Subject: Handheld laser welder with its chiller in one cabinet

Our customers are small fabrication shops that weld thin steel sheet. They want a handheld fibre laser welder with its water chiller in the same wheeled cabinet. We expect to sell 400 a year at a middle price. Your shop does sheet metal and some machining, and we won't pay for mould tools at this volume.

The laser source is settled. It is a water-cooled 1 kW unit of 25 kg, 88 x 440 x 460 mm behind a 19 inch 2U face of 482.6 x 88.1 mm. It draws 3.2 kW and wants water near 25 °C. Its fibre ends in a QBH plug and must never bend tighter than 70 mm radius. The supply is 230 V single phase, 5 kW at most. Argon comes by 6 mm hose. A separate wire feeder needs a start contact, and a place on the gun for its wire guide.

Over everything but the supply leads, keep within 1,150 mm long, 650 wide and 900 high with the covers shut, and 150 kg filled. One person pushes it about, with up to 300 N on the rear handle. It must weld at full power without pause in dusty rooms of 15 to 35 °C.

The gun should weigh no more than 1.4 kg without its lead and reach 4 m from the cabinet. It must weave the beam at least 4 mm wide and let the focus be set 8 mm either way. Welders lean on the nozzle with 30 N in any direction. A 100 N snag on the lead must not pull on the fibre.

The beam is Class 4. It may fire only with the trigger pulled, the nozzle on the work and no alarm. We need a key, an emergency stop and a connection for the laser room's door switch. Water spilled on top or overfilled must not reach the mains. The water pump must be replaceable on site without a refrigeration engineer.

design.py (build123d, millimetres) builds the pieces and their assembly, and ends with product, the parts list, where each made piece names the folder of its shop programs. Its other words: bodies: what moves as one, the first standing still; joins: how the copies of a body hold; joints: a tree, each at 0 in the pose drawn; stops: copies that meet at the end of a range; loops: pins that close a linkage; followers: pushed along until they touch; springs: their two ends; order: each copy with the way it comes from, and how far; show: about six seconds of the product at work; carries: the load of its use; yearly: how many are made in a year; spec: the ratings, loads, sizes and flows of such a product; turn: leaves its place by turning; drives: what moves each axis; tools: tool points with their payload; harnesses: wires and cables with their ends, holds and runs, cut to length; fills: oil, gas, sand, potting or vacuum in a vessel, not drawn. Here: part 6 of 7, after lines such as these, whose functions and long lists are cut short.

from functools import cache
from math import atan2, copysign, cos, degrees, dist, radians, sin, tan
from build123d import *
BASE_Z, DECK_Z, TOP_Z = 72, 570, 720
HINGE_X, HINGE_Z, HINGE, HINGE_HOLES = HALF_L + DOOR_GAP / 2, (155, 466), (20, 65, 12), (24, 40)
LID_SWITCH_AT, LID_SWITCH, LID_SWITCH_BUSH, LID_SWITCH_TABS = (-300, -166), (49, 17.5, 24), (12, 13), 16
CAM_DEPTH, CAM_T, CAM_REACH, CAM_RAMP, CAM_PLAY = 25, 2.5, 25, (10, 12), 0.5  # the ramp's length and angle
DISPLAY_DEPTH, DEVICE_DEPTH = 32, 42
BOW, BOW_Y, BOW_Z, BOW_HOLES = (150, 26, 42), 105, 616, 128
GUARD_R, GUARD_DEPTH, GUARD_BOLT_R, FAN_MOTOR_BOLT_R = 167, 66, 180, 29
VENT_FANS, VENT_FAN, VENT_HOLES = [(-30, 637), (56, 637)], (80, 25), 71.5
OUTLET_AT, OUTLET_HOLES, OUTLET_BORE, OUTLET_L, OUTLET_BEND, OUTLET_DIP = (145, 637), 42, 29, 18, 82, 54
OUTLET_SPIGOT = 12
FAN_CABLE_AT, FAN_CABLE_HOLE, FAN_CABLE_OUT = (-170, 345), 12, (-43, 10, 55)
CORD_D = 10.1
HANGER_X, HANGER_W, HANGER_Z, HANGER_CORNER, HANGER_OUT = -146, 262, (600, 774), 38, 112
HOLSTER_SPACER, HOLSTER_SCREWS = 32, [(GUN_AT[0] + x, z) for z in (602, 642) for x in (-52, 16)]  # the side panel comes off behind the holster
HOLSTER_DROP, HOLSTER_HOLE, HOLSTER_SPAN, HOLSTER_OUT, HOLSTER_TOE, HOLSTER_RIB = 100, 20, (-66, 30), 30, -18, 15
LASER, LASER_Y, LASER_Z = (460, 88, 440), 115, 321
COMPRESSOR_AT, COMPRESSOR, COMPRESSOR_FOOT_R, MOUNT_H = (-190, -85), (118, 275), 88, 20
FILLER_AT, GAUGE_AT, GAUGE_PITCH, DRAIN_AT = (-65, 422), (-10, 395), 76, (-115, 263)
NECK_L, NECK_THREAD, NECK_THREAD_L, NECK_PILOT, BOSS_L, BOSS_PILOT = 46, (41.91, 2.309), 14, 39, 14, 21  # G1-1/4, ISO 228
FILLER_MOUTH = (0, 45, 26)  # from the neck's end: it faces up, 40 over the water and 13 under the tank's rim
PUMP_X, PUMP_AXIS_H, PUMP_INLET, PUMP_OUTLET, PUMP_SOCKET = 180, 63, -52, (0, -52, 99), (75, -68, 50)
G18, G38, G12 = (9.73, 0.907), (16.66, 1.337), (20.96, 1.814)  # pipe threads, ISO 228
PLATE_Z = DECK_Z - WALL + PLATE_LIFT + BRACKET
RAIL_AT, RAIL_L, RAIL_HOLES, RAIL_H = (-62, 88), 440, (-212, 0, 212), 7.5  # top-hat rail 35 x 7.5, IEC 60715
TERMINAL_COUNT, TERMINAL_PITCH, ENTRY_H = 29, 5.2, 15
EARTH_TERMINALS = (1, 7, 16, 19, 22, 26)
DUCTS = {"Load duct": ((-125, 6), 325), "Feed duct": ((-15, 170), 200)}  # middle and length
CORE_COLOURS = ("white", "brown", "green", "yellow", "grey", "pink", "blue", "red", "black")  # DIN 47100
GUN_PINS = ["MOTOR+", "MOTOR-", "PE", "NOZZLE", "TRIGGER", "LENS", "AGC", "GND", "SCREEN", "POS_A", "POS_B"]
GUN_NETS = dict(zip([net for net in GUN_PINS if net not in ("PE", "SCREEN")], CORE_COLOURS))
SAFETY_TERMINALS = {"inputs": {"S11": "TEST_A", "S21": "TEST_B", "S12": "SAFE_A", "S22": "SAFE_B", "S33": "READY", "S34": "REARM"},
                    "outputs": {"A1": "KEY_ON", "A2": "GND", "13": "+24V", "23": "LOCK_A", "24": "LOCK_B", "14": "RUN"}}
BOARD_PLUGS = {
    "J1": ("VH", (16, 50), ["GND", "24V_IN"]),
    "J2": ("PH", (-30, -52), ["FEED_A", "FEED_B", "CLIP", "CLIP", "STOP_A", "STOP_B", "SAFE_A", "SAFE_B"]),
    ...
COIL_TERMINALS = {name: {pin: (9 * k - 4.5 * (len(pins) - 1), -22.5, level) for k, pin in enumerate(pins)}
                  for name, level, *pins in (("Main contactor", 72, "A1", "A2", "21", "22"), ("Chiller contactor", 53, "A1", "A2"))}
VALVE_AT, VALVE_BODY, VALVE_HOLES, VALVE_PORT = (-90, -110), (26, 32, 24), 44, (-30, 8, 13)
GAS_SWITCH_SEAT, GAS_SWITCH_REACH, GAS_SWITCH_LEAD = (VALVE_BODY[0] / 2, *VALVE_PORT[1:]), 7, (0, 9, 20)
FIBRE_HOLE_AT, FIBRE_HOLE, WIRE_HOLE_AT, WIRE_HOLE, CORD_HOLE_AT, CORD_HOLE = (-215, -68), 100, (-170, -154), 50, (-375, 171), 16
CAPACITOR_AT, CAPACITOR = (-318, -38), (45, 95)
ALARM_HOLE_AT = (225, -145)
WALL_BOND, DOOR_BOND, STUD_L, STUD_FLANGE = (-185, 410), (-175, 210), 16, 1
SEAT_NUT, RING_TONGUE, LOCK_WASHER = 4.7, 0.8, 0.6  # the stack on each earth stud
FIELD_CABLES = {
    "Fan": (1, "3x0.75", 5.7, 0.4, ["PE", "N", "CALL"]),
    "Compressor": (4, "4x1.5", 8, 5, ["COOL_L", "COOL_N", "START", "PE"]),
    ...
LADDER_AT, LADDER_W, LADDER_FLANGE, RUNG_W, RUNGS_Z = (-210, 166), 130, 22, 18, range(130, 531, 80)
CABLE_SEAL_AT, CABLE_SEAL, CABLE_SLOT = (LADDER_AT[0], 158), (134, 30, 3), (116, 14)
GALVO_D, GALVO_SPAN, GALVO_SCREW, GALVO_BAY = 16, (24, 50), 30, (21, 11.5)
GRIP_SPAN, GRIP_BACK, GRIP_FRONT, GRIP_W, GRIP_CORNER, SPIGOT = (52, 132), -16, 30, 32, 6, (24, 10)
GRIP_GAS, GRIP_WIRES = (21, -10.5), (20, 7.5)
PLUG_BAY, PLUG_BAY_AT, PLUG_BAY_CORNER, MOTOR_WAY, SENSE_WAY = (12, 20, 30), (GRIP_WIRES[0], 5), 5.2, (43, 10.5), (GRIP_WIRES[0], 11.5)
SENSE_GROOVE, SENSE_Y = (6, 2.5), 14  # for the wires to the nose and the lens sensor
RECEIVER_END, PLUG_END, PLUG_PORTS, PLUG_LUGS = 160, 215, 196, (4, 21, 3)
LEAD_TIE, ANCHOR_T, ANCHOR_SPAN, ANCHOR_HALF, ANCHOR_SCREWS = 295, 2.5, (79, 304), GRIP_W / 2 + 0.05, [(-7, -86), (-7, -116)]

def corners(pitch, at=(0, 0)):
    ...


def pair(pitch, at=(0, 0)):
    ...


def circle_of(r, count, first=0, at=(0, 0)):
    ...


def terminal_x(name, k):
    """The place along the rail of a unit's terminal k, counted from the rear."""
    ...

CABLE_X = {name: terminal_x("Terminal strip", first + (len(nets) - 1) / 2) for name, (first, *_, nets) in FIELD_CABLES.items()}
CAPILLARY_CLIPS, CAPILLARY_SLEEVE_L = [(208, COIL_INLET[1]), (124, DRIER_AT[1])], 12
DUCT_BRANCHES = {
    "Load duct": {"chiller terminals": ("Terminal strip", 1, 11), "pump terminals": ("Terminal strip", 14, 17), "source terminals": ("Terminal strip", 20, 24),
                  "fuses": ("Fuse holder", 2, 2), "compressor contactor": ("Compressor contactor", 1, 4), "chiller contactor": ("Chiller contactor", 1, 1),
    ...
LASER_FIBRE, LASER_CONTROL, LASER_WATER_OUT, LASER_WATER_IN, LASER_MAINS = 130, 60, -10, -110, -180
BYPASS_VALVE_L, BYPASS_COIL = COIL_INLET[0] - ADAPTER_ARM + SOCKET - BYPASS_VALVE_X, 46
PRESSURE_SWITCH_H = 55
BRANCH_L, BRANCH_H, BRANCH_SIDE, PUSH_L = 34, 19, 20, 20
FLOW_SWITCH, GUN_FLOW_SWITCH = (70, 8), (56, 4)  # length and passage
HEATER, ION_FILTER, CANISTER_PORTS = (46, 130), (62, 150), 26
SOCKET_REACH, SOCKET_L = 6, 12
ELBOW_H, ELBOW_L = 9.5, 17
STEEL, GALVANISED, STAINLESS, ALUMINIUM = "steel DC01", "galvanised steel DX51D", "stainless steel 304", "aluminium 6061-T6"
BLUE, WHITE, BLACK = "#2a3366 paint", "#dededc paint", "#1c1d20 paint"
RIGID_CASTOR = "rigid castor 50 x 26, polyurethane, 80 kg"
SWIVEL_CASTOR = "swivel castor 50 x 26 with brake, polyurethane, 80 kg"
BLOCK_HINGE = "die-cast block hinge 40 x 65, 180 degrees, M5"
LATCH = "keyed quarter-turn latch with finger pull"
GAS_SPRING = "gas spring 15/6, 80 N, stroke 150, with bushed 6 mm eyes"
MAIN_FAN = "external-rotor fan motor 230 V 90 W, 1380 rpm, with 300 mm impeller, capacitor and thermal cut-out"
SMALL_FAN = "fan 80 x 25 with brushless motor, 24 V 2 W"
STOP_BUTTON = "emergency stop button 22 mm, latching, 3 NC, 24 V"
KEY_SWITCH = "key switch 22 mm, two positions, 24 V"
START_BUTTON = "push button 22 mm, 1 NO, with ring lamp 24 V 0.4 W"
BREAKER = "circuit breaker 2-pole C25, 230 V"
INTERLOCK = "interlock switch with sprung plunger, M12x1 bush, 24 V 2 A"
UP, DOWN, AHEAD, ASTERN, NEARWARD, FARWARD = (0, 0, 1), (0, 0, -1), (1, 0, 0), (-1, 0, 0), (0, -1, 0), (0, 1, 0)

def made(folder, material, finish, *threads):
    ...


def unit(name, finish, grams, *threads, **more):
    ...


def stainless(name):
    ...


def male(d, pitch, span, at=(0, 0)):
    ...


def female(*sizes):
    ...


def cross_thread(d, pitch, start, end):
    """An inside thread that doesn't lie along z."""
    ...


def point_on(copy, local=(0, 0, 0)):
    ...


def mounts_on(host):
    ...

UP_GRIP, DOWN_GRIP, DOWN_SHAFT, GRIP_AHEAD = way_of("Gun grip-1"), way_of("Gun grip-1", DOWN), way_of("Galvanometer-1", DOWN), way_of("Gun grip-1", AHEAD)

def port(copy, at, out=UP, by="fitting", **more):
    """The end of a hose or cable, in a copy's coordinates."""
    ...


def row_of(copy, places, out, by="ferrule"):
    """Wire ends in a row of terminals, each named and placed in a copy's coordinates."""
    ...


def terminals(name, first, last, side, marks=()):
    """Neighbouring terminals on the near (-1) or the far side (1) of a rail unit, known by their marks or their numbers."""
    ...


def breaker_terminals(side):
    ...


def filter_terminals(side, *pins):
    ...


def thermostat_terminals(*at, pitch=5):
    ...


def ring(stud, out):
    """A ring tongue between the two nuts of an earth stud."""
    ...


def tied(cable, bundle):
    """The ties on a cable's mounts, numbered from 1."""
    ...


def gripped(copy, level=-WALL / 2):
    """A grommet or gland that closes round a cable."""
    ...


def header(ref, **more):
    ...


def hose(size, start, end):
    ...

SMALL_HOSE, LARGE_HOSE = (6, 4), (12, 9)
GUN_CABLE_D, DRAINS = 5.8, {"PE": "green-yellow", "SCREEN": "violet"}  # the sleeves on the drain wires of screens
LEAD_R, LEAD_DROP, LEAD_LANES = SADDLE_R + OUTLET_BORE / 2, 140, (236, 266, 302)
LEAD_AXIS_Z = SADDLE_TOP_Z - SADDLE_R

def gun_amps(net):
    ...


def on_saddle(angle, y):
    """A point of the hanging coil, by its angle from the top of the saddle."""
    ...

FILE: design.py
def lead_loop(k):
    """One turn of the gun's lead, round to the next lane."""
    return [on_saddle(a, LEAD_LANES[k] + (LEAD_LANES[k + 1] - LEAD_LANES[k]) * a / 360) for a in range(20, 360, 20)]


def outlet_bend(angle):
    """A point of the quarter turn by which the lead leaves the cabinet, down toward the fan's guard."""
    aside, dip = OUTLET_BEND * (1 - cos(radians(angle))), radians(OUTLET_DIP)
    return point_on("Cable outlet-1", (-aside * cos(dip), -aside * sin(dip), 5 + OUTLET_BEND * sin(radians(angle))))


GUN_LEAD = {
    "name": "Gun lead",
    "ends": {
        "source": port("Laser source-1", (0, LASER_FIBRE, -LASER[0] - 30), DOWN, "lead"),
        "heater": port("Optics heater-1", (-CANISTER_PORTS / 2, 0, HEATER[1])),
        "filter": port("Ion filter-1", (-CANISTER_PORTS / 2, 0, ION_FILTER[1])),
        "valve": port("Gas valve-1", (VALVE_PORT[0], -VALVE_PORT[1], VALVE_PORT[2]), ASTERN),
        "board": header("J8"),
        # The fibre's plug goes through the empty outlet first, then the hoses and the cable; the slit conduit is closed round them afterwards.
        "plug": port("Fibre plug-1", (0, 0, PLUG_END - RECEIVER_END), by="mould", on="Fibre receiver-1", drawn="Fibre plug-1"),
        "cold": port("Water elbow-1", (ELBOW_L, 0, ELBOW_H), AHEAD),
        "warm": port("Water elbow-2", (ELBOW_L, 0, ELBOW_H), AHEAD),
        "gas": port("Gun gas fitting-1", (0, 0, PUSH_L)),
        "signal": port("Gun socket-1", (0, 0, SOCKET_L), by="M8 12"),
    },
    "holds": {
        "inner": {"at": [-345, -120, 628], "along": [-0.9, -0.42, 0.12]},
        **tied("gun cable", GUN_CABLE_D), **tied("gun gas", 10),
        "outlet": {"by": "Cable outlet-1", "at": point_on("Cable outlet-1", (0, 0, -OUTLET_SPIGOT / 2)), "along": ASTERN},
        # The lead only lies against the guard and hangs on the saddle, and is taken off both for work
        "guard": {"tie": "Fan guard-1", "at": point_on("Fan guard-1", (-25, 127, GUARD_DEPTH + 3 + OUTLET_BORE / 2)), "along": [0, 0.85, -0.52]},
        **{f"turn {k + 1}": {"by": "tape", "on": "Hanger saddle-1", "at": [HANGER_X, y, LEAD_AXIS_Z + LEAD_R], "along": AHEAD} for k, y in enumerate(LEAD_LANES[:2])},
        "outer": {"tie": "Lead anchor-1", "at": point_on("Lead anchor-1", (GRIP_BACK + OUTLET_BORE / 2, 0, -LEAD_TIE)), "along": UP_GRIP},
    },
    "runs": [
        ["source", 430, [-140, 75, 480], [-195, -45, 560], [-270, -95, 610], "inner"],
        ["heater", 575, [-228, 70, 350], [-205, 40, 480], [-220, -35, 565], "inner"],
        ["filter", 625, [-22, -130, 370], [-48, -108, 480], [-110, -95, 522], [-215, -92, 570], "inner"],
        ["valve", 108, "gun gas 1", 138, "inner"],
        ["board", 93, "gun cable 1", 148, [-170, -92, 610], "gun gas 1"],
        {"via": ["inner", 84, "outlet", 290, *map(outlet_bend, range(0, 91, 15)), "guard", 705, [-510, 115, 410], [-485, 205, 410], [-435, 245, 450],
                 [-355, 238, 595], [-297, 236, 664], [-227, 236, 705], "turn 1", 1750, *lead_loop(0), "turn 2", 1975, *lead_loop(1),
                 *[on_saddle(a, LEAD_LANES[2]) for a in (0, 20, 40)], "outer"],
         "cover": "slit conduit 21"},
        *[["outer", length, end] for end, length in (("plug", 80.4), ("cold", 88), ("warm", 88), ("gas", 150), ("signal", 126))],
    ],
    "cables": [{"kind": "armoured fibre", "d": 7, "from": "source", "to": "plug"},
               hose(SMALL_HOSE, "heater", "cold"), hose(SMALL_HOSE, "warm", "filter"), hose(SMALL_HOSE, "valve", "gas"),
               # The braid's drain wire also takes the plug's shell, which earths the gun through the socket's bare thread. The inner screen ends in the socket.
               {"kind": "11x0.14 screened cable, twisted pairs, one of them in its own screen", "d": GUN_CABLE_D, "from": "board", "to": "signal",
                "cores": [[net, str(pin), str(pin), GUN_NETS.get(net, DRAINS.get(net)), gun_amps(net)] for pin, net in enumerate(GUN_PINS, 1)]}],
}
HEAD_ENDS = {"motor": ("MOTOR+", "MOTOR-", "AGC", "GND", "POS_A", "POS_B"), "sensor": ("GND", "LENS"), "nose": ("NOZZLE",)}
HEAD_LEADS = [(net, f"{end}.{pin}") for end, nets in HEAD_ENDS.items() for pin, net in enumerate(nets, 1)]
HEAD_NETS = [net for net, _ in HEAD_LEADS]


def in_grip(*points):
    return [point_on("Gun grip-1", p) for p in points]


def bay_plug(out, **more):
    """Half of the pair in the head's bay. Its housing goes on when the wires have been threaded."""
    return port("Gun grip-1", (PLUG_BAY_AT[0], 0, -38), out, f"PicoBlade {len(HEAD_NETS)}", on="Gun head-1", row=GRIP_AHEAD, fitted_in_place=True, **more)


def gun_wire(net, start, end):
    return [net, start, end, f"AWG{26 if net == 'NOZZLE' else 30} {GUN_NETS[net]} PTFE", gun_amps(net)]


# The socket is screwed in while its leads are loose. The switch is soldered outside the grip, and the loop of its wires is stowed in the bore.
GRIP_WIRING = {
    "name": "Grip wires",
    "after": "Gun socket-1",
    "ends": {"socket": port("Gun socket-1", (0, 0, -SOCKET_REACH), DOWN, "lead", pitch=0.6),
             "switch": port("Trigger switch-1", (2.9, -4, 3), AHEAD, "solder", row=UP_GRIP, pitch=2.5),
             "plug": bay_plug(DOWN, mates="Head wires.plug", after="@grip")},
    "holds": {"branch": {"at": point_on("Gun grip-1", (*GRIP_WIRES, -114)), "along": UP_GRIP}},
    "runs": [["socket", 12, "branch"], ["branch", 76, *in_grip((20, 9.5, -90), (20, 9.5, -58)), "plug"],
             ["branch", 88, *in_grip((17.5, 6.5, -90), (17.5, 6.5, -62), (20, 6, -58), (22.5, 6.5, -62), (21, 7, -80)), "switch"]],
    "wires": [gun_wire(net, f"socket.{GUN_PINS.index(net) + 1}", f"{end}.{pin}")
              for end, nets in (("plug", HEAD_NETS), ("switch", ("GND", "TRIGGER"))) for pin, net in enumerate(nets, 1)],
}
# The loop in the bay lets the pair be plugged, or parted, with the grip off its spigot.
HEAD_WIRING = {
    "name": "Head wires",
    "after": "@wobble motor",
    "ends": {"motor": port("Galvanometer-1", (-2, 3, -GALVO_SPAN[1]), DOWN, "lead", pitch=0.8),
             "nose": port("Contact screw-1", (0, 0, -RING_TONGUE), by="ring M3", on="Nozzle base-1", row=FARWARD, after="Nose screw-1", fitted_in_place=True) | {"out": UP},
             "sensor": port("Lens sensor-1", (0, 0, 0), DOWN, "lead", pitch=0.8, row=FARWARD, fitted_in_place=True),
             "plug": bay_plug(UP)},
    "holds": {"branch": {"at": point_on("Gun grip-1", (20, 10, -36)), "along": UP_GRIP},
              "groove": {"by": "glue", "on": "Lens chamber-1", "at": point_on("Lens chamber-1", (44, SENSE_Y + 0.6, 0)), "along": UP, "after": "Nose screw-1"}},
    "runs": [["motor", 68, *in_grip(*[(x, MOTOR_WAY[1], -MOTOR_WAY[0]) for x in (-24, 12)]), "branch"],
             ["sensor", 15, "groove"],
             ["nose", 33, "groove", 85, point_on("Gun head-1", (26, SENSE_Y, 0)), *in_grip((*SENSE_WAY, 0), (*SENSE_WAY, -20), (24, 11, -32), (23, 10, -42)), "branch"],
             ["branch", 26, *in_grip((20, 5, -26)), "plug"]],
    "wires": [gun_wire(net, lead, f"plug.{pin}") for pin, (net, lead) in enumerate(HEAD_LEADS, 1)],
}
MAINS_AMPS = 22.5
EARTH_WIRE = "4 mm2 green-yellow"


def colour_of(net):
    return {"PE": "green-yellow", "GND>PE": "green-yellow", "START": "black", "CALL": "black", "HEAT": "grey"}.get(net, "blue" if net.endswith("N") else "brown")


def mains_wire(net, start, end, mm2, amps=0):
    return [net, start, end, f"{mm2} mm2 {colour_of(net)}" + " silicone" * (amps == MAINS_AMPS and not net.startswith("CORD")), amps]


def dressed(*via, **more):
    return {"via": via, "dressed": True, **more}


MAINS_CORD = {
    "name": "Mains cord",
    "after": "Breaker foot screw-1",
    "ends": {"supply": {"by": "open", "at": point_on("Mains gland-1", (0, 0, 55)), "out": AHEAD},
             "jacket": {"by": "strip", "at": [*CORD_HOLE_AT, 640], "along": UP},
             "breaker": breaker_terminals(1), "earth": ring("Earth stud-1", ASTERN)},
    "holds": {"gland": gripped("Mains gland-1", 7), "deck": gripped("Cord grommet-1"), **tied("cord", CORD_D)},
    "runs": [["supply", 48, "gland", 130, [-388, 175, 138], "cord 1", 131, "cord 2", 131, "cord 3", 118, "deck", 71, "jacket"],
             dressed("jacket", 0, [-372, 168, 692], [-372, 128, 692], [-396, 128, 692], "breaker"),
             dressed("jacket", 0, [-375, 171, 665], [-348, 171, 665], [-348, 171, 577], "earth")],
    "cables": [{"kind": "3x4 cable", "d": CORD_D, "from": "supply", "to": "jacket",
                "cores": [[net, str(pin), str(pin), colour_of(net), MAINS_AMPS * (net != "PE")] for pin, net in enumerate(("CORD_L", "CORD_N", "PE"), 1)]}],
    "wires": [mains_wire("CORD_L", "jacket.1", "breaker.L", 4, MAINS_AMPS), mains_wire("CORD_N", "jacket.2", "breaker.N", 4, MAINS_AMPS), mains_wire("PE", "jacket.3", "earth.1", 4)],
}
FILTER_FEED = {
    "name": "Filter feed",
    "after": "Breaker foot screw-1",
    "ends": {"breaker": breaker_terminals(-1), "filter": filter_terminals(1, "L", "N")},
    "runs": [dressed("breaker", 0, [-396, 128, 576], [-365, 138, 578], [-345, 148, 602], [-328, 140, 602], "filter")],
    "wires": [mains_wire(f"LINE_{pole}", f"breaker.{pole}", f"filter.{pole}", 4, MAINS_AMPS) for pole in "LN"],
}
TRUNK_Z, BRANCH_LEAD, EARTH_LOOP = PLATE_Z + RAIL_H + ENTRY_H, 20, (45, 24)


def duct_wiring(duct, start, ends, holds, runs, wires):
    """Wires that come into a duct at its rear end, and leave it for the terminals on the rail."""
    y = DUCTS[duct][0][1]
    branches = {name: terminals(*group, 1 if y > RAIL_AT[1] else -1) for name, group in DUCT_BRANCHES[duct].items()}
    forks = {f"to {name}": {"at": [end["at"][0] - BRANCH_LEAD, y, TRUNK_Z], "along": AHEAD} for name, end in list(branches.items())[:-1]}
    trunk = [step for fork in forks for step in (0, fork)][1:]
    spurs = [dressed(fork, 0, [end["at"][0], y, TRUNK_Z], name) for fork, (name, end) in zip([*forks, trunk[-1]], branches.items())]
    return {"name": f"{duct} wiring", "after": "Plate screw-1", "ends": branches | ends, "holds": forks | holds,
            "runs": [*runs, dressed(*start, trunk[0]), dressed(*trunk, **{"in": f"{duct}-1"}), *spurs], "wires": [mains_wire(*wire) for wire in wires]}


LOAD_WIRING = duct_wiring(
    "Load duct", ["mouth", 0],
    {"filter": filter_terminals(-1, "L", "N", "PE"), "earth": ring("Earth stud-2", AHEAD),
     "capacitor": row_of("Run capacitor-1", {pin: (x, 0, CAPACITOR[1] + 1) for pin, (x, _) in enumerate(pair(12), 1)}, UP, "spade 6.3")},
    {"mouth": {"at": [-298, DUCTS["Load duct"][0][1], TRUNK_Z], "along": AHEAD}},
    [dressed("filter", 0, [-322, 6, TRUNK_Z], "mouth"), ["earth", 68, "mouth"], dressed("capacitor", 0, [-318, -38, 695], [-318, 2, 695], [-318, 6, TRUNK_Z], "mouth")],
    [("L", "filter.L", "fuses.2", 4, MAINS_AMPS), ("N", "filter.N", "source terminals.23", 4, MAINS_AMPS),
     ("PE", "earth.1", "chiller terminals.1", 4), ("PE", "filter.PE", "chiller terminals.7", 4),
     ("SOURCE_L", "main contactor.1", "source terminals.20", 2.5, 14), ("SOURCE_N", "main contactor.2", "source terminals.21", 2.5, 14),
     ("COOL_L", "compressor contactor.1", "chiller terminals.4", 1.5, 5), ("COOL_N", "compressor contactor.2", "chiller terminals.5", 1.5, 5),
     ("COOL_N", "compressor contactor.2", "capacitor.1", 1.5, 3), ("START", "chiller terminals.6", "capacitor.2", 1.5, 3),
     ("AUX", "chiller contactor.1", "pump terminals.17", 0.75, 4.9), ("HEAT", "chiller terminals.11", "pump terminals.14", 0.75, 2.6),
     ("GND>PE", "control supply.1", "source terminals.22", 1.5),
     ("COIL", "chiller terminals.8", "compressor contactor.3", 0.75, 0.05), ("N", "compressor contactor.4", "source terminals.24", 0.75, 0.05)])
FEED_WIRING = duct_wiring(
    "Feed duct", ["strip", 0, [terminal_x("Terminal strip", 26), DUCTS["Feed duct"][0][1], TRUNK_Z]], {"strip": terminals("Terminal strip", 23, TERMINAL_COUNT, 1)}, {}, [],
    [("FUSED_16A", "fuses.1", "main contactor.1", 2.5, 14), ("N", "strip.23", "main contactor.2", 2.5, 14),
     ("FUSED_8A", "fuses.2", "compressor contactor.1", 1.5, 5), ("N", "strip.24", "compressor contactor.2", 1.5, 5),
     ("FUSED_6A", "fuses.3", "strip.29", 0.75, 5.3), ("FUSED_6A", "strip.28", "chiller contactor.1", 0.75, 4.9),
     ("PE", "strip.26", "control supply.1", 0.75), ("N", "strip.25", "control supply.2", 0.75, 0.4), ("FUSED_6A", "strip.27", "control supply.3", 0.75, 0.4)])


def earth_loop(x, jacket):
    """From a terminal of the strip, up over the live cores to above their jacket."""
    y, top = RAIL_AT[1] + EARTH_LOOP[0], TRUNK_Z + EARTH_LOOP[1]
    return [[x, y, TRUNK_Z], [x, y, top], [*jacket, top]]


def field_cable(name, end, rung_count, via, **holds):
    """A mains cable from the terminal strip, through the seal and down some rungs of the ladder, to a unit.
    Its jacket ends over the seal; from there the earth core makes a loop, so that it lets go last."""
    (first, size, d, amps, nets), at = FIELD_CABLES[name], (CABLE_X[name], CABLE_SEAL_AT[1])
    rungs = {f"rung {k}": {"tie": "Cable ladder-1", "at": [at[0], LADDER_AT[1] - d / 2, z], "along": DOWN} for k, z in enumerate(RUNGS_Z[-2::-1][:rung_count], 1)}
    down = [step for k, rung in enumerate(rungs) for step in (RUNGS_Z.step + 1 if k else 124, rung)]
    seal = {"by": "Cable seal-1", "at": [*at, DECK_Z + CABLE_SEAL[2] / 2], "along": DOWN}
    loads = [amps * (net != "PE") for net in nets]
    cores = {first + k: "earth" if net == "PE" else "strip" for k, net in enumerate(nets)}
    rows = {row: [k for k in cores if cores[k] == row] for row in cores.values()}
    ends = {row: terminals("Terminal strip", pins[0], pins[-1], 1) for row, pins in rows.items()}
    ways = {row: earth_loop(ends[row]["at"][0], at) if row == "earth" else [[*at, TRUNK_Z]] for row in rows}
    return {"name": f"{name} cable", "after": "Plate screw-1",
            "ends": ends | {"jacket": {"by": "strip", "at": [*at, DECK_Z + 11.5], "along": UP}, "unit": end},
            "holds": {"seal": seal} | rungs | tied(name.lower(), d) | holds,
            "runs": [*[dressed(row, 0, *way, "jacket") for row, way in ways.items()], ["jacket", 10, "seal", *down, *via, "unit"]],
            "cables": [{"kind": f"{size} cable", "d": d, "from": "jacket", "to": "unit", "cores": [[net, str(k + 1), str(k + 1), colour_of(net), loads[k]] for k, net in enumerate(nets)]}],
            "wires": [mains_wire(net, f"{cores[first + k]}.{first + k}", f"jacket.{k + 1}", size.partition("x")[2], loads[k]) for k, net in enumerate(nets)]}


MAINS_CABLES = [
    field_cable("Fan", port("Fan motor-1", FAN_CABLE_OUT, ASTERN, "lead"), 2, [125, [-282, 162, 335], "fan 1", 100, "wall", 125, [-482, 162, 345], "guard", 87],
                wall=gripped("Fan grommet-1"), guard={"tie": "Fan guard-1", "at": point_on("Fan guard-1", (40 - GUARD_R, FAN_CABLE_OUT[1], GUARD_DEPTH - 3.2)), "along": FARWARD}),
    field_cable("Compressor", port("Compressor-1", (0, 44, COMPRESSOR[1] + 24), FARWARD, "flag", pitch=7), 1, [265, [-228, 110, 372], [-198, 30, 368]]),
    field_cable("Pressure switch", port("Pressure switch-1", (0, 0, PRESSURE_SWITCH_H), by="lead"), 0, [115, [-250, 132, 530]]),
    field_cable("Thermostat", thermostat_terminals(18, 7), 0, [125, [-198, 135, 535], *[step for k in range(1, 5) for step in (f"thermostat {k}", 116)], "thermostat 5", 122]),
    field_cable("Heater", port("Optics heater-1", (0, HEATER[0] / 2, 50), FARWARD, "lead"), 4, [130]),
    field_cable("Pump", port("Pump-1", PUMP_SOCKET, ASTERN, "M12 power 3"), 5, [93, "pump 1", 88, "pump 2", 120, "pump 3", 130, "pump 4", 150]),
    field_cable("Source", port("Laser source-1", (0, LASER_MAINS, -LASER[0] - 24), DOWN, "lead"), 4, [150]),
]
SENSORS = {"NTC": ("probe", 1, "white"), "FLOW": ("flow", 1, "yellow"), "GUN_FLOW": ("gun flow", 1, "green"), "GUN_NTC": ("gun flow", 3, "grey")}
SENSOR_LEADS = {
    "name": "Chiller sensor leads",
    "after": "@front wall",
    "ends": {"probe": port("Water probe-1", (0, 0, 16), by="lead"), "thermostat": thermostat_terminals(-18, -6, pitch=3.5),
             **{name: port(switch, (0, 19, 25), FARWARD, "lead") for name, switch in (("flow", "Flow switch-1"), ("gun flow", "Gun flow switch-1"))}},
    "holds": tied("probe", 2.4) | tied("sensors", 4.8),
    "runs": [["probe", 145, [30, -125, 310], "probe 1", 148, [52, -95, 465], [62, -80, 492], "sensors 1"], ["flow", 150, [40, -30, 470], [60, -62, 500], "sensors 1"],
             ["gun flow", 95, [48, -66, 490], "sensors 1"], ["sensors 1", 91, "sensors 2", 92, "sensors 3", 100, "thermostat"]],
    "wires": [[net + "_0V" * back, f"{end}.{pin + back}", f"thermostat.{2 * k + back + 1}", f"AWG24 {'black' if back else colour}", 0.005]
              for k, (net, (end, pin, colour)) in enumerate(SENSORS.items()) for back in (0, 1)],
}
BYPASS_CABLE = {
    "name": "Bypass valve cable",
    "after": "@front wall",
    "ends": {"valve": port("Bypass valve-1", (-BYPASS_COIL, 0, BYPASS_VALVE_L / 2), ASTERN, "lead"), "thermostat": thermostat_terminals(22, -7)},
    "runs": [["valve", 135, "thermostat"]],
    "cables": [{"kind": "2x0.75 cable", "d": 5.3, "from": "valve", "to": "thermostat",
                "cores": [[net, str(pin), str(pin), colour_of(net), 0.05] for pin, net in enumerate(("BYPASS", "N"), 1)]}],
}


def bond(name, start, end, length, *points):
    return {"name": f"{name} earth bond", "ends": {"a": start, "b": end}, "runs": [["a", length, *points, "b"]], "wires": [["PE", "a.1", "b.1", f"{EARTH_WIRE} flex"]]}


BONDS = [
    bond("Hood", ring("Earth stud-3", FARWARD), ring("Bond stud-1", DOWN), 100) | {"after": "@hood"},
    bond("Lid", ring("Bond stud-2", AHEAD), ring("Bond stud-3", FARWARD), 175, [165, 185, 660], [140, 160, 695]) | {"after": "@lid"},
    bond("Door", ring("Bond stud-4", DOWN), ring("Bond stud-5", UP), 230, [468, -150, 310]) | {"after": "@door"},
]


def board_wires(ref, size, amps, *ends):
    """A wire from each pin of a header to an end's pin."""
    colours = {"GND": "black", "24V_IN": "red", "+24V": "red"}
    return [[net, f"{ref}.{pin}", end, f"{size} {colours.get(net, 'white')}", amps] for pin, (net, end) in enumerate(zip(BOARD_PLUGS[ref][2], ends), 1)]


def board_cable(ref, kind, d, end, pins, amps):
    """A screened cable from a header; its drain wire is PE."""
    colours = iter(CORE_COLOURS)
    cores = [[net, str(k), str(pin), DRAINS.get(net) or next(colours), amps * (net not in DRAINS)] for k, (net, pin) in enumerate(zip(BOARD_PLUGS[ref][2], pins), 1)]
    return {"kind": kind, "d": d, "from": ref, "to": end, "cores": cores}


def board_leads(name, ref, end, size, amps, *via):
    """Wires from a header to one unit, pin for pin."""
    pins = end.get("pins", range(1, len(BOARD_PLUGS[ref][2]) + 1))
    return {"name": name, "after": "Load duct cover-1", "ends": {ref: header(ref), "unit": end}, "runs": [{"via": [ref, *via, "unit"], "cover": "ties"}],
            "wires": board_wires(ref, size, amps, *[f"unit.{pin}" for pin in pins])}


BUTTONS = {"Stop switch": ("11", "21", "12", "22", "31", "32"), "Key switch": ("13", "14"), "Start switch": ("13", "14", "X2", "X1")}
CONTROL_WIRING = [
    board_leads("24 V feed", "J1", terminals("Control supply", 2, 3, -1), "AWG18", 1.8, 100),
    board_leads("Contactor leads", "J3", row_of("Main contactor-1", COIL_TERMINALS["Main contactor"], NEARWARD), "AWG20", 0.25, 135),
    board_leads("Chiller contactor leads", "J13", row_of("Chiller contactor-1", COIL_TERMINALS["Chiller contactor"], NEARWARD), "AWG22", 0.1, 125),
    board_leads("Gas valve leads", "J6", port("Gas valve-1", (14, 0, 45), AHEAD, "lead"), "AWG22", 0.2, 76),
    board_leads("Gas switch leads", "J11", port("Gas switch-1", GAS_SWITCH_LEAD, FARWARD, "lead"), "AWG24", 0.02, 62),
    board_leads("Chiller alarm leads", "J10", thermostat_terminals(-20, 7, pitch=3.5), "AWG24", 0.005, 310, [185, -143, 630], [*ALARM_HOLE_AT, 590], [*ALARM_HOLE_AT, 555], [280, -145, 525]),
    {"name": "Vent fan and lid switch leads", "after": "@hood back",
     "ends": {"J7": header("J7"), **{f"fan {k}": port(f"Vent fan-{k}", (side * 28, -37, -VENT_FAN[1]), DOWN, "lead") for k, side in ((1, 1), (2, -1))},
              "lid": row_of("Lid switch-1", {pin: (x, 0, -LID_SWITCH[2] - 1) for pin, (x, _) in enumerate(pair(LID_SWITCH_TABS), 1)}, DOWN, "spade 4.8")},
     "holds": tied("vents", 4.2),
     "runs": [["fan 1", 115, "vents 1"], ["fan 2", 85, "vents 1"], ["lid", 140, [-275, -170, 600], "vents 3"],
              {"via": ["vents 1", 115, "vents 2", 72, "vents 3", 127, [-170, -143, 590], "vents 4", 100, "J7"], "cover": "ties"}],
     "wires": board_wires("J7", "AWG24", 0.25, "fan 1.1", "fan 1.2", "fan 2.1", "fan 2.2", "lid.1", "lid.2")},
    {"name": "Button leads", "after": "Device nut-1",
     "ends": {"J4": header("J4", after="Console screw-1"),
              **{name: row_of(f"{name}-1", {pin: (20 * (k + 0.5) / len(pins) - 10, 0, -DEVICE_DEPTH) for k, pin in enumerate(pins)}, DOWN) for name, pins in BUTTONS.items()}},
     "holds": {name: hold | ({} if hold["tie"] in mounts_on("Console-1") else {"after": "Console screw-1"}) for name, hold in tied("buttons", 7).items()},
     "runs": [{"via": ["J4", 95, "buttons 1", 95, "buttons 2", 145, "buttons 3"], "cover": "spiral"}, *[["buttons 3", length, name] for name, length in zip(BUTTONS, (125, 105, 125))]],
     "wires": board_wires("J4", "AWG22", 0.25, *[f"{name}.{pin}" for name, pins in BUTTONS.items() for pin in pins])},
    {"name": "Safety relay leads", "after": "Load duct cover-1",
     "ends": {"J12": header("J12"), **{name: terminals("Safety relay", 1, 6, side, row) for side, (name, row) in zip((-1, 1), SAFETY_TERMINALS.items())}},
     "holds": {"fork": {"at": [141, -5, 632], "along": FARWARD}} | tied("relay", 4.8),
     "runs": [["J12", 50, "fork"], ["fork", 65, "inputs"], ["fork", 115, "relay 1", 148, [160, 160, 598], [125, 165, 603], "outputs"]],
     "wires": board_wires("J12", "AWG22", 1, *[f"{name}.{pin}" for name, row in SAFETY_TERMINALS.items() for pin in row])},
    {"name": "Display cable", "after": "Device nut-1",
     "ends": {"J5": header("J5", after="Console screw-1"), "display": port("Display-1", (-40, 50, -DISPLAY_DEPTH), DOWN, "JST XH 5", row=FARWARD)},
     "runs": [["J5", 142, "display"]], "cables": [board_cable("J5", "5x0.25 screened cable", 5, "display", range(1, 6), 0.3)]},
    {"name": "Source and socket leads", "after": "Plate screw-1",
     "ends": {"J9": header("J9"), "J2": header("J2"), "source": port("Laser source-1", (0, LASER_CONTROL, -LASER[0] - 6), DOWN, "D-sub 25", row=UP),
              **{name: port(socket, (0, 0, -12), DOWN, "solder", pitch=pitch, row=FARWARD) for name, socket, pitch in (("feeder", "Rear socket-1", 5), ("clip", "Clip socket-1", 2.4))}},
     "holds": tied("feeder", 4.8) | tied("signals", 8.4) | tied("sockets", 5.6),
     "runs": [["J9", 150, [-30, -150, 640], "signals 1"], ["J2", 95, "feeder 1", 77, "signals 1"],
              {"via": ["signals 1", 150, [-150, -165, 588], [-168, -145, 560], [-155, -115, 550], "signals 2"], "cover": "ties"},
              ["signals 2", 360, [-120, 5, 540], [-105, 55, 490], [-135, 90, 410], "source"],
              {"via": ["signals 2", 135, "sockets 1", 125, "sockets 2", 94, "sockets 3", 235, [-370, 190, 535], [-405, 170, 480], "sockets 4", 148, "sockets 5"],
               "cover": "sleeve"},
              ["sockets 5", 105, [-398, 148, 195], "clip"], ["sockets 5", 150, [-394, 140, 165], "feeder"]],
     "cables": [board_cable("J9", "10x0.14 screened cable", 5.6, "source", (1, 17, 18, 15, 16, 22, 25, 24, 6, 7), 0.02)],
     "wires": board_wires("J2", "AWG24", 0.1, "feeder.1", "feeder.2", *[f"clip.{pin}" for pin in range(1, 7)])},
]


def hose_line(name, size, after, start, end, *via):
    return {"name": name, "after": after, "ends": {"a": start, "b": end}, "holds": tied(name.lower(), size[0]), "runs": [["a", *via, "b"]], "cables": [hose(size, "a", "b")]}


HOSES = [
    hose_line("Source feed", LARGE_HOSE, "Laser source-1", port("Pump branch-1", (-BRANCH_L, 0, BRANCH_H), ASTERN), port("Laser source-1", (0, LASER_WATER_IN, -LASER[0] - 24), DOWN),
              455, [60, -112, 175], [-20, -45, 180], [-100, 15, 190], [-120, 80, 205]),
    hose_line("Source return", LARGE_HOSE, "Laser source-1", port("Laser source-1", (0, LASER_WATER_OUT, -LASER[0] - 24), DOWN), port("Flow switch-1", (0, 0, FLOW_SWITCH[0])),
              305, [-120, 85, 330], [-115, 10, 380]),
    hose_line("Optics feed", SMALL_HOSE, "Laser source-1", port("Pump branch-1", (-BRANCH_L, -BRANCH_SIDE, BRANCH_H), ASTERN), port("Optics heater-1", (CANISTER_PORTS / 2, 0, HEATER[1])),
              158, "optics feed 1", 365, [-60, 25, 270], [-180, 65, 275]),
    hose_line("Optics return", SMALL_HOSE, "Laser source-1", port("Ion filter-1", (CANISTER_PORTS / 2, 0, ION_FILTER[1])), port("Gun flow switch-1", (0, 0, GUN_FLOW_SWITCH[0])),
              285, [0, -120, 330], [-38, -75, 410]),
    hose_line("Gas feed", SMALL_HOSE, "@gear plate", port("Gas inlet-1", (0, 0, -12), DOWN), port("Gas valve-1", VALVE_PORT, ASTERN),
              715, [-330, 186, 180], [-285, 140, 240], [-258, 30, 320], [-224, -35, 440], [-210, -70, 530], [-190, -90, 580]),
]

# Supplies and circuits
#   230 V 50 Hz, 22.5 A: cord 3 x 4 mm2 - Breaker (C25) - Mains filter - Fuse holder. The strip's terminals are joined by BRIDGES, and by a wire for HEAT.
#     16 A - Main contactor - Laser source, 14 A.  8 A aM - Compressor contactor - Compressor with Run capacitor, 5 A.
#     6 A - Control supply; and through the Chiller contactor, Pump and Thermostat. The Thermostat's relays switch the Optics heater,
#       the Bypass valve, and the Fan motor together with the Pressure switch and the Compressor contactor's coil.
#       The board holds the heater off while the beam is on at over 85 % of its power, which keeps the input under 5 kW.
#     Earth: cord - Earth stud-1 - Deck - Earth stud-2 - earth terminals and rail - each unit; straps to hood, lid and door;
#       walls, base, back, hatch and console through masked screw seats, and each side panel through its lug, sleeve and screw.
#       The 0 V of the Control supply is bonded to terminal 22. The cables' screens, and by its braid the gun, are earthed through three of the board's standoffs.
#   24 V, 2.5 A, from the Control supply by way of the board: Display; Lid switch - Key switch - supply of the Safety relay.
#     Its two channels: Stop switch - pins 3 to 6 of the Clip socket, for the door switch of the laser room. Its start: Start switch - mirror contact of the Main contactor.
#     Its contact 13-14 gives RUN: the Main contactor's coil, the source's enable, the feeder's relay, the Vent fans, the Start switch's lamp, which warns
#       of the laser, and the servo - gun cable - Gun socket - Galvanometer. Its contact 23-24 closes the source's own interlock. So the stop cuts the beam twice.
#     The chiller is started at the Display, and runs whatever key, lid and room door do: third contact of the Stop switch - coil of the Chiller contactor - board.
#       After a stop it stays off until it is started again.
#   Board, out: Gas valve; enable, modulation and 0-10 V to the Laser source; feeder contact to the Rear socket; heater inhibit to the Thermostat.
#     Comparators cut enable and modulation, without the processor, if the mirror overtravels, or the Lens sensor is hot or open.
#   Board, in: Trigger switch; Lens sensor; alarms of the Laser source, the Thermostat and the Gas switch; RS-232 of the Display.
#   12 V, floating, from the board: gun cable - Contact screw - insulated nose - work - pins 1 and 2 of the Clip socket.
#   Laser source, in: the two rings of the Fibre plug, bridged by the Fibre contact.
#   Thermostat, in: Water probe, Flow switch, and the Gun flow switch with its probe; the loss of either flow opens the alarm contact.
product = {
    "name": "Handheld fibre laser welder with built-in chiller",
    "yearly": 400,
    # The screws of the latch cams, the fan's motor, the compressor, the pump, the lead's anchor and the galvanometer's holder are fitted with thread locker.
    "pieces": {
        "Base": made("base", STEEL, BLUE),
        "Base rib": made("base_rib", STEEL, BLUE),
        "Base nut": {"bought": "CLINCH M6"},
        "Floor nut": {"bought": "CLINCH M6"},
        "Rigid castor": unit(RIGID_CASTOR, "blackened steel", 155),
        "Rear wheel": unit(RIGID_CASTOR, "black rubber", 70),
        "Rear axle": unit(RIGID_CASTOR, "zinc steel", 35),
        "Swivel plate": unit(SWIVEL_CASTOR, "blackened steel", 120),
        "Swivel fork": unit(SWIVEL_CASTOR, "blackened steel", 155),
        "Front wheel": unit(SWIVEL_CASTOR, "black rubber", 70),
        "Front axle": unit(SWIVEL_CASTOR, "zinc steel", 35),
        "Castor washer": stainless("ISO7089 M6"),
        "Castor screw": stainless("ISO7380 M6x16"),
        "Castor nut": stainless("ISO7040 M6"),
        "Rear wall": made("rear_wall", STEEL, BLUE),
        "Front wall": made("front_wall", STEEL, BLUE),
        "Pump hatch": made("pump_hatch", STEEL, BLUE),
        "Hatch nut": {"bought": "CLINCH M4"},
        "Hatch screw": stainless("ISO7380 M4x8"),
        "Base screw": stainless("ISO7380 M6x10"),
        "Deck": made("deck", GALVANISED, "zinc steel"),
        "Deck nut": {"bought": "CLINCH M6"},
        "Deck screw": stainless("ISO7380 M6x10"),
        "Fibre grommet": unit("open grommet for a 100 hole", "black rubber", 14, material="rubber EPDM"),
        "Wire grommet": unit("open grommet for a 50 hole", "black rubber", 7, material="rubber EPDM"),
        "Fan grommet": unit("open grommet for a 12 hole", "black rubber", 1, material="rubber EPDM"),
        "Cord grommet": unit("open grommet for a 16 hole", "black rubber", 2, material="rubber EPDM"),
        "Cable seal": made("cable_seal", "rubber EPDM", "black rubber"),
        "Cable ladder": made("cable_ladder", GALVANISED, "zinc steel"),
        "Ladder nut": {"bought": "CLINCH M6"},
        "Ladder foot screw": stainless("ISO7380 M6x8"),
        "Ladder head screw": stainless("ISO7380 M6x10"),
        "Tie mount": unit("self-adhesive cable tie mount 19 x 19", "white plastic", 0.8),
        "Side panel": made("side_panel", STEEL, WHITE),
        "Panel pin": made("panel_pin", "mild steel S235", WHITE),
        "Panel lug": made("panel_lug", STEEL, WHITE),
        "Lug nut": {"bought": "CLINCH M5"},
        "Lock sleeve": made("lock_sleeve", "mild steel S235", BLUE),
        "Panel lock washer": unit("toothed lock washer DIN 6798 A 5.3", "zinc steel", 0.25),
        "Panel screw": stainless("ISO7380 M5x40"),
        "Screen frame": made("screen_frame", "ABS", "#4a4e55 plastic"),
        "Screen mesh": made("screen_mesh", "fabric", "#23272f plastic"),
        "Screen backing": made("screen_backing", "ABS", "#4a4e55 plastic"),
        "Screen magnet": {"bought": "MAGNET 10x3"},
        "Door": made("door", STEEL, WHITE),
        "Hinge fixed leaf": unit(BLOCK_HINGE, BLACK, 85, *[female(5, 0.8, (0, 10), at) for at in corners(HINGE_HOLES) if at[0] < 0]),
        "Hinge door leaf": unit(BLOCK_HINGE, BLACK, 80, *[female(5, 0.8, (0, 10), at) for at in corners(HINGE_HOLES) if at[0] > 0]),
        "Post hinge screw": stainless("ISO7380 M5x10"),
        "Door hinge screw": stainless("ISO7380 M5x10"),
        "Door bumper": unit("self-adhesive rubber bumper 10 x 3", "black rubber", 0.3, material="rubber"),
        "Door keeper": made("door_keeper", GALVANISED, "zinc steel"),
        "Keeper nut": {"bought": "CLINCH M6"},
        "Keeper screw": stainless("ISO7380 M6x10"),
        "Latch body": unit(LATCH, "chrome", 70, male(22, 1.5, (0, -19))),
        "Latch barrel": unit(LATCH, "chrome", 30, female(5, 0.8, (0.1 - CAM_DEPTH - CAM_T, -14))),
        "Latch nut": unit("panel nut M22x1.5", "zinc steel", 8, female(22, 1.5, (0, 4))),
        "Latch cam": made("latch_cam", STEEL, "zinc steel"),
        "Cam washer": unit("large washer ISO 7093 5.3 x 15", "zinc steel", 1.5),
        "Cam screw": stainless("ISO7380 M5x8"),
        "Handle post": unit("end post for a 20 mm tubular handle, PA6, M6 insert", "#f0502a plastic", 35, female(6, 1, (0, 13))),
        "Handle bar": made("handle_bar", "aluminium 6063-T6", BLACK),
        "Handle doubler": made("handle_doubler", STEEL, BLUE),
        "Post screw": stainless("ISO7380 M6x12"),
        "Fan ring": made("fan_ring", STEEL, BLUE),
        "Fan guard": unit("welded wire basket guard for a 300 mm axial fan", BLACK, 950),
        "Fan motor": unit(MAIN_FAN, BLACK, 1300, *[female(4, 0.7, (GUARD_DEPTH - 1, GUARD_DEPTH - 11), at) for at in circle_of(FAN_MOTOR_BOLT_R, 4)]),
        "Fan impeller": unit(MAIN_FAN, BLACK, 1200),
        "Fan motor screw": stainless("ISO7380 M4x10"),
        "Guard nut": {"bought": "CLINCH M6"},
        "Guard screw": stainless("ISO7380 M6x10"),
        "Mains gland": unit("cable gland M20x1.5 for 6 to 12 mm", "black plastic", 12, male(20, 1.5, (0, -12))),
        "Gland nut": unit("gland locknut M20x1.5", "black plastic", 3, female(20, 1.5, (0, 5))),

        "Rear socket": unit("two-pin circular panel socket, 16 mm, 5 A", "chrome", 12, male(16, 1, (0, -12))),
        "Clip socket": unit("six-pin circular panel socket, 16 mm, 4 A", "chrome", 12, male(16, 1, (0, -12))),
        "Gas inlet": unit("bulkhead push-in union for 6 mm tube, 10 bar", "chrome", 22, male(16, 1, (0, -12))),
        "Socket nut": unit("panel nut M16x1", "chrome", 3, female(16, 1, (0, 3))),
        "Hood top": made("hood_top", STEEL, BLUE),
        "Hood near side": made("hood_near_side", STEEL, BLUE),
        "Hood far side": made("hood_far_side", STEEL, BLUE),
        "Hood nut": {"bought": "CLINCH M6"},
        "Hood screw": stainless("ISO7380 M6x10"),
        "Rating plate": made("rating_plate", "aluminium 5052-H32", BLACK),
        "Lid near rail": made("lid_near_rail", STEEL, BLUE),
        "Lid far rail": made("lid_far_rail", STEEL, BLUE),
        "Lid keeper": made("lid_keeper", STEEL, BLUE),
        "Lid front rail": made("lid_front_rail", STEEL, BLUE),
        "Stay bracket": made("stay_bracket", STEEL, BLUE),
        "Lid": made("lid", STEEL, WHITE),
        "Lid seal": unit("self-adhesive soft EPDM foam strip 8 x 8, closed cell", "black rubber", 12, material="foam"),
        "Pivot nut": {"bought": "CLINCH M5"},
        "Lid pivot": unit("shoulder screw 6 x 5, M5, with locking patch", "stainless steel", 5, male(5, 0.8, (0, -8))),
        "Stay lug": made("stay_lug", STEEL, WHITE),
        "Stay nut": {"bought": "CLINCH M5"},
        "Stay screw": unit("shoulder screw 6 x 30, M5, with locking patch", "stainless steel", 11, male(5, 0.8, (0, -8))),
        "Stay spacer": unit("nylon spacer 6.2 x 10 x 10", "white plastic", 0.6),
        "Stay cylinder": unit(GAS_SPRING, BLACK, 100),
        "Stay rod": unit(GAS_SPRING, "chrome", 60),
        "Lid switch": unit(INTERLOCK, "black plastic", 40, male(LID_SWITCH_BUSH[0], 1, (0, LID_SWITCH_BUSH[1]))),
        "Lid plunger": unit(INTERLOCK, "stainless steel", 8),
        "Lid switch nut": unit("panel nut M12x1", "zinc steel", 2, female(LID_SWITCH_BUSH[0], 1, (0, 3))),
        "Bow handle": unit("bow handle 150, PA6, M6 inserts at 128", "black plastic", 70, *[female(6, 1, (0, 13), at) for at in pair(BOW_HOLES)]),
        "Bow screw": stainless("ISO7380 M6x12"),
        "Console": made("console", STEEL, WHITE),
        "Console gasket": made("console_gasket", "rubber EPDM", "black rubber"),
        "Console nut": {"bought": "CLINCH M4"},
        "Console screw": stainless("ISO7380 M4x8"),
        "Display": unit("7 inch touch panel 24 V 7 W, RS-232", "#34363a plastic", 600),
        "Display clamp": unit("screw clip for a touch panel", "zinc steel", 6),
        "Stop switch": unit(STOP_BUTTON, "#e8a020 plastic", 40, male(22, 1.5, (0, -14))),
        "Stop mushroom": unit(STOP_BUTTON, "#e8303a plastic", 12),
        "Key switch": unit(KEY_SWITCH, "chrome", 45, male(22, 1.5, (0, -14))),
        "Key knob": unit(KEY_SWITCH, "chrome", 20),
        "Start switch": unit(START_BUTTON, "chrome", 40, male(22, 1.5, (0, -14))),
        "Start cap": unit(START_BUTTON, "chrome", 5),
        "Device nut": unit("panel nut M22x1.5", "zinc steel", 8, female(22, 1.5, (0, 4))),
        "Hood back": made("hood_back", STEEL, BLUE),
        "Back nut": {"bought": "CLINCH M4"},
        "Back screw": stainless("ISO4762 M4x8"),
        "Vent fan": unit(SMALL_FAN, "black plastic", 55, material="PBT-GF30"),
        "Vent rotor": unit(SMALL_FAN, "black plastic", 30),
        "Vent guard": unit("wire finger guard for an 80 mm fan", "chrome", 16),
        "Vent screw": {"bought": "TAPPING 4.2x13"},
        "Breaker bracket": made("breaker_bracket", GALVANISED, "zinc steel"),
        "Breaker bracket screw": stainless("ISO7380 M4x8"),
        "Breaker foot nut": {"bought": "CLINCH M4"},
        "Breaker foot screw": stainless("ISO7380 M4x8"),
        "Breaker rail": unit("DIN rail 35 x 7.5, 56 long", "zinc steel", 19),
        "Breaker rail screw": stainless("ISO7380 M4x6"),
        "Breaker": unit(BREAKER, "light grey plastic", 210),
        "Breaker lever": unit(BREAKER, "black plastic", 4),
        "Cable outlet": unit("flanged conduit gland, 29 bore", "black plastic", 40),
        "Outlet screw": stainless("ISO7380 M4x12"),
        "Outlet nut": {"bought": "ISO4032 M4"},
        "Hanger back": made("hanger_back", STEEL, WHITE),
        "Hanger saddle": made("hanger_saddle", STEEL, WHITE),
        "Hanger plate": made("hanger_plate", STEEL, WHITE),
        "Hanger nut": {"bought": "CLINCH M6"},
        "Hanger screw": stainless("ISO7380 M6x10"),
        "Holster": made("holster", STEEL, WHITE),
        "Holster cheek": made("holster_cheek", STEEL, WHITE),
        "Holster spacer": unit(f"spacer 6.4 x 16 x {HOLSTER_SPACER}", "aluminium", 15),
        "Holster nut": {"bought": "CLINCH M6"},
        "Holster screw": stainless("ISO7380 M6x40"),
        "Holster grommet": unit(f"open grommet for a {HOLSTER_HOLE} hole", "black rubber", 2, material="silicone"),
        "Plate standoff": {"bought": "STANDOFF M5x10"},
        "Gear plate": made("gear_plate", GALVANISED, "zinc steel"),
        "Plate screw": stainless("ISO7380 M5x10"),
        "Gear rail": unit(f"DIN rail 35 x 7.5, {RAIL_L} long", "zinc steel", 160),
        "Gear screw": stainless("ISO7380 M4x6"),
        "Terminal strip": unit(f"{TERMINAL_COUNT} rail terminals 4 mm2 32 A with plug-in bridges in two channels; nos. {EARTH_TERMINALS} earth to the rail", "grey plastic", 320),
        "Fuse holder": unit("three-pole rail fuse holder 10 x 38 with feed comb, fuses 16 A, 8 A aM and 6 A", "light grey plastic", 190),
        "Main contactor": unit("rail contactor 3-pole 25 A, coil 24 V DC, with NC mirror contact", "dark grey plastic", 480),
        "Chiller contactor": unit("rail contactor 1-pole 25 A, 9 A AC-3, coil 24 V DC 2 W", "light grey plastic", 130),
        "Compressor contactor": unit("rail contactor 2-pole 25 A, coil 230 V", "light grey plastic", 210),
        "Control supply": unit("rail power supply 230 V to 24 V 60 W", "grey plastic", 330),
        "Safety relay": unit("two-channel safety relay 24 V 2 W with cross-fault detection and monitored start, 2 NO 6 A", "yellow plastic", 210),
        **{name: unit(f"slotted wiring duct 25 x 40, {length} long", "grey plastic", 0.17 * length, material="PVC") for name, (_, length) in DUCTS.items()},
        **{f"{name} cover": unit(f"cover of a 25 mm wiring duct, {length} long", "grey plastic", 0.06 * length, material="PVC") for name, (_, length) in DUCTS.items()},
        "Mains filter": unit("mains filter 250 V 30 A", "zinc steel", 260),
        "Filter nut": {"bought": "CLINCH M4"},
        "Filter screw": stainless("ISO7380 M4x8"),
        "Gas valve": unit("solenoid valve 2/2 normally shut, 24 V 5 W, 10 bar, push-in 6, with G1/8 gauge port", "black plastic", 170,
                          cross_thread(*G18, GAS_SWITCH_SEAT, (GAS_SWITCH_SEAT[0] - GAS_SWITCH_REACH - 2, *GAS_SWITCH_SEAT[1:]))),
        "Gas switch": unit("electronic pressure switch set to 0.2 bar, 10 bar, 24 V NPN, G1/8 with O-ring", "brass", 25, male(*G18, (0, -GAS_SWITCH_REACH))),
        "Board standoff": {"bought": "STANDOFF M3x10"},
        "Controller board": made("controller_board", "FR4", "green plastic"),
        "Board screw": stainless("ISO7380 M3x6"),
        "Earth stud": {"bought": "STUD M5x16"},
        "Earth nut": {"bought": "ISO4032 M5"},
        "Bond stud": unit(f"weld stud M5x{STUD_L}, ISO 13918 PT", "copper", 2.5, male(5, 0.8, (STUD_FLANGE, STUD_L)), material="mild steel S235"),
        "Earth seat nut": {"bought": "ISO4032 M5"},
        "Earth lock washer": unit("toothed lock washer DIN 6798 A 5.3", "zinc steel", 0.25),
        "Run capacitor": unit("motor run capacitor 35 uF 450 V, M8 stud", "aluminium", 170, male(8, 1.25, (0, -10))),
        "Capacitor nut": {"bought": "ISO4035 M8"},
        "Thermostat": unit("two-channel chiller thermostat 230 V 3 W with start delay, hot-gas output, two flow inputs, heater inhibit input and alarm contact", "dark grey plastic", 150),
        "Laser rail": made("laser_rail", GALVANISED, "zinc steel"),
        "Laser rail screw": stainless("ISO7380 M6x10"),
        "Laser guide": made("laser_guide", GALVANISED, "zinc steel"),
        "Guide nut": {"bought": "CLINCH M6"},
        "Guide screw": stainless("ISO7380 M6x10"),
        "Laser source": unit("water-cooled fibre laser source, 1 kW beam at 1080 nm, 230 V 3200 W, rack 19 inch 2U", "light grey paint", 25000),
        "Rack screw": stainless("ISO7380 M6x12"),
        "Compressor": unit("rotary compressor R-410A 230 V 1060 W with accumulator and thermal cut-out", BLACK, 13500, material="mild steel S235"),
        "Compressor mount": unit("compressor grommet with steel sleeve", "black rubber", 22, material="rubber NR"),
        "Mount washer": unit("large washer 6.4 x 22", "zinc steel", 4),
        "Mount screw": stainless("ISO7380 M6x35"),
        "Mount nut": {"bought": "CLINCH M6"},
        "Condenser cheek": made("condenser_cheek", GALVANISED, "zinc steel"),
        "Cheek foot nut": {"bought": "CLINCH M6"},
        "Cheek head nut": {"bought": "CLINCH M6"},
        "Cheek foot screw": stainless("ISO7380 M6x10"),
        "Cheek head screw": stainless("ISO7380 M6x10"),
        "Fin block": made("fin_block", "aluminium 3003-H14", "aluminium"),
        "Hairpin": made("hairpin", "copper", "copper"),
        "Return bend": made("return_bend", "copper", "copper"),
        "Plenum seal": made("plenum_seal", "foam", "black rubber"),
        "Discharge line": made("discharge_line", "copper", "copper"),
        "Liquid line": made("liquid_line", "copper", "copper"),
        "Bypass tee": unit("copper brazing saddle tee for 7 mm tube", "copper", 5, material="copper"),
        "Bypass line": made("bypass_line", "copper", "copper"),
        "Bypass lagging": unit("self-adhesive EPDM foam insulating tape 50 x 3, to 150 C", "black rubber", 2, material="foam"),
        "Bypass valve": unit("hot-gas solenoid valve, normally shut, orifice 2, 45 bar, sealed class II coil 230 V 8 W, copper ends for 7 mm tube", "brass", 160, material="copper"),
        "Pipe bracket": made("pipe_bracket", STAINLESS, "stainless steel"),
        "Pipe bracket screw": stainless("ISO7380 M6x10"),
        "Pipe clip": unit("one-hole pipe clip DIN 72571 for 7 mm tube", "stainless steel", 2, material=STAINLESS),
        "Pipe clip screw": stainless("ISO7380 M4x6"),
        "Drier": unit("spun copper filter drier, 7 to 3 mm", "copper", 45, material="copper"),
        "Capillary": made("capillary", "copper", "copper"),
        "Capillary sleeve": unit(f"self-amalgamating EPDM tape {CAPILLARY_SLEEVE_L} x 0.75", "black rubber", 0.5, material="rubber EPDM"),
        "Capillary bracket": made("capillary_bracket", STAINLESS, "stainless steel"),
        "Coil adapter": unit("copper brazing tee, 9.5 to 3 and 7 mm", "copper", 12, material="copper"),
        "Evaporator": made("evaporator", STAINLESS, "stainless steel"),
        "Suction line": made("suction_line", "copper", "copper"),
        "Suction lagging": unit("self-adhesive foam insulating tape 50 x 3", "black rubber", 22, material="foam"),
        "Pressure switch": unit("high-pressure cut-out switch 42 bar, 230 V 3 A, on a brazing saddle", "brass", 35, material="copper"),
        "Charging valve": unit("capped 1/4 inch access valve on a brazing saddle", "brass", 25, material="copper"),
        "Pump": unit("stainless water pump 230 V 370 W, 20 l/min at 3 bar, with thermal cut-out and M12 power inlet", "dark grey paint", 6200,
                     cross_thread(*G12, PUMP_OUTLET, (0, PUMP_OUTLET[1] + 14, PUMP_OUTLET[2]))),
        "Pump screw": stainless("ISO7380 M6x12"),
        "Pump branch": unit("push-in swivel elbow G1/2 with O-ring, branching to 12 and 6 mm tube", "chrome", 70, male(*G12, (0, -12))),
        "Optics restrictor": unit("press-in orifice restrictor 4 x 5, bore 1.8", "stainless steel", 0.4, material="stainless steel 303"),
        "Suction hose": unit("moulded water hose elbow 19 x 27, 90 degrees", "black rubber", 43, material="rubber EPDM"),
        "Hose clamp": unit("worm drive hose clip 20 to 32", "stainless steel", 16),
        "Tank stand": made("tank_stand", GALVANISED, "zinc steel"),
        "Stand nut": {"bought": "CLINCH M6"},
        "Stand screw": stainless("ISO7380 M6x10"),
        "Tank floor foam": made("tank_floor_foam", "foam", "black rubber"),
        "Tank side foam": made("tank_side_foam", "foam", "black rubber"),
        "Tank shell": made("tank_shell", STAINLESS, "stainless steel"),
        "Tank side": made("tank_side", STAINLESS, "stainless steel"),
        "Tank front": made("tank_front", STAINLESS, "stainless steel"),
        "Tank rear": made("tank_rear", STAINLESS, "stainless steel"),
        "Tank rim": made("tank_rim", STAINLESS, "stainless steel"),
        "Tank boss": made("tank_boss", STAINLESS, "stainless steel"),
        "Tank outlet": made("tank_outlet", STAINLESS, "stainless steel"),
        "Filler neck": made("filler_neck", STAINLESS, "stainless steel", male(*NECK_THREAD, (NECK_L - NECK_THREAD_L, NECK_L))),
        "Filler elbow": unit("union elbow G1-1/4, female to male, with EPDM seal", "black plastic", 40, female(*NECK_THREAD, (0, 1 - NECK_THREAD_L)),
                             cross_thread(*NECK_THREAD, FILLER_MOUTH, (0, FILLER_MOUTH[1] - NECK_THREAD_L, FILLER_MOUTH[2])) | {"male": True}, material="PP-GF30"),
        "Filler cap": unit("vented filler cap G1-1/4", "black plastic", 22, female(*NECK_THREAD, (0, -13))),
        "Tank nut": {"bought": "CLINCH M4", "material": "stainless steel 17-4PH", "finish": "stainless steel"},  # hard enough to clinch in 304
        "Tank gasket": made("tank_gasket", "rubber EPDM", "black rubber"),
        "Tank lid": made("tank_lid", STAINLESS, "stainless steel"),
        "Tank lid screw": stainless("ISO7380 M4x8"),
        "Tank screw": stainless("ISO7380 M6x10"),
        "Level gauge": unit("column level gauge 76, M10 hollow bolts with seals", "clear", 70, *[male(10, 1.5, (0, -10), (0, side * GAUGE_PITCH / 2)) for side in (-1, 1)]),
        "Gauge nut": stainless("ISO4035 M10"),
        "Drain valve": unit("stainless mini ball valve G3/8 with O-ring", "stainless steel", 75, male(*G38, (0, -10))),
        "Flow switch": unit("reed flow switch 24 V, G3/8 with O-ring to push-in 12", "black plastic", 60, male(*G38, (0, -10))),
        "Gun flow switch": unit("reed flow switch 24 V set to 0.8 l/min, with NTC 10k, G3/8 with O-ring to push-in 6", "black plastic", 50, male(*G38, (0, -10))),
        "Water probe": unit("NTC 10k water probe G3/8 with O-ring", "stainless steel", 40, male(*G38, (0, -10))),
        "Optics heater": unit("flow heater 230 V 600 W with probe, thermostat and thermal fuse, push-in 6", "stainless steel", 450),
        "Ion filter": unit("deionising cartridge, push-in 6", "white plastic", 380),
        "Canister screw": stainless("ISO7380 M6x12"),
        "Gun head": made("gun_head", ALUMINIUM, "aluminium"),
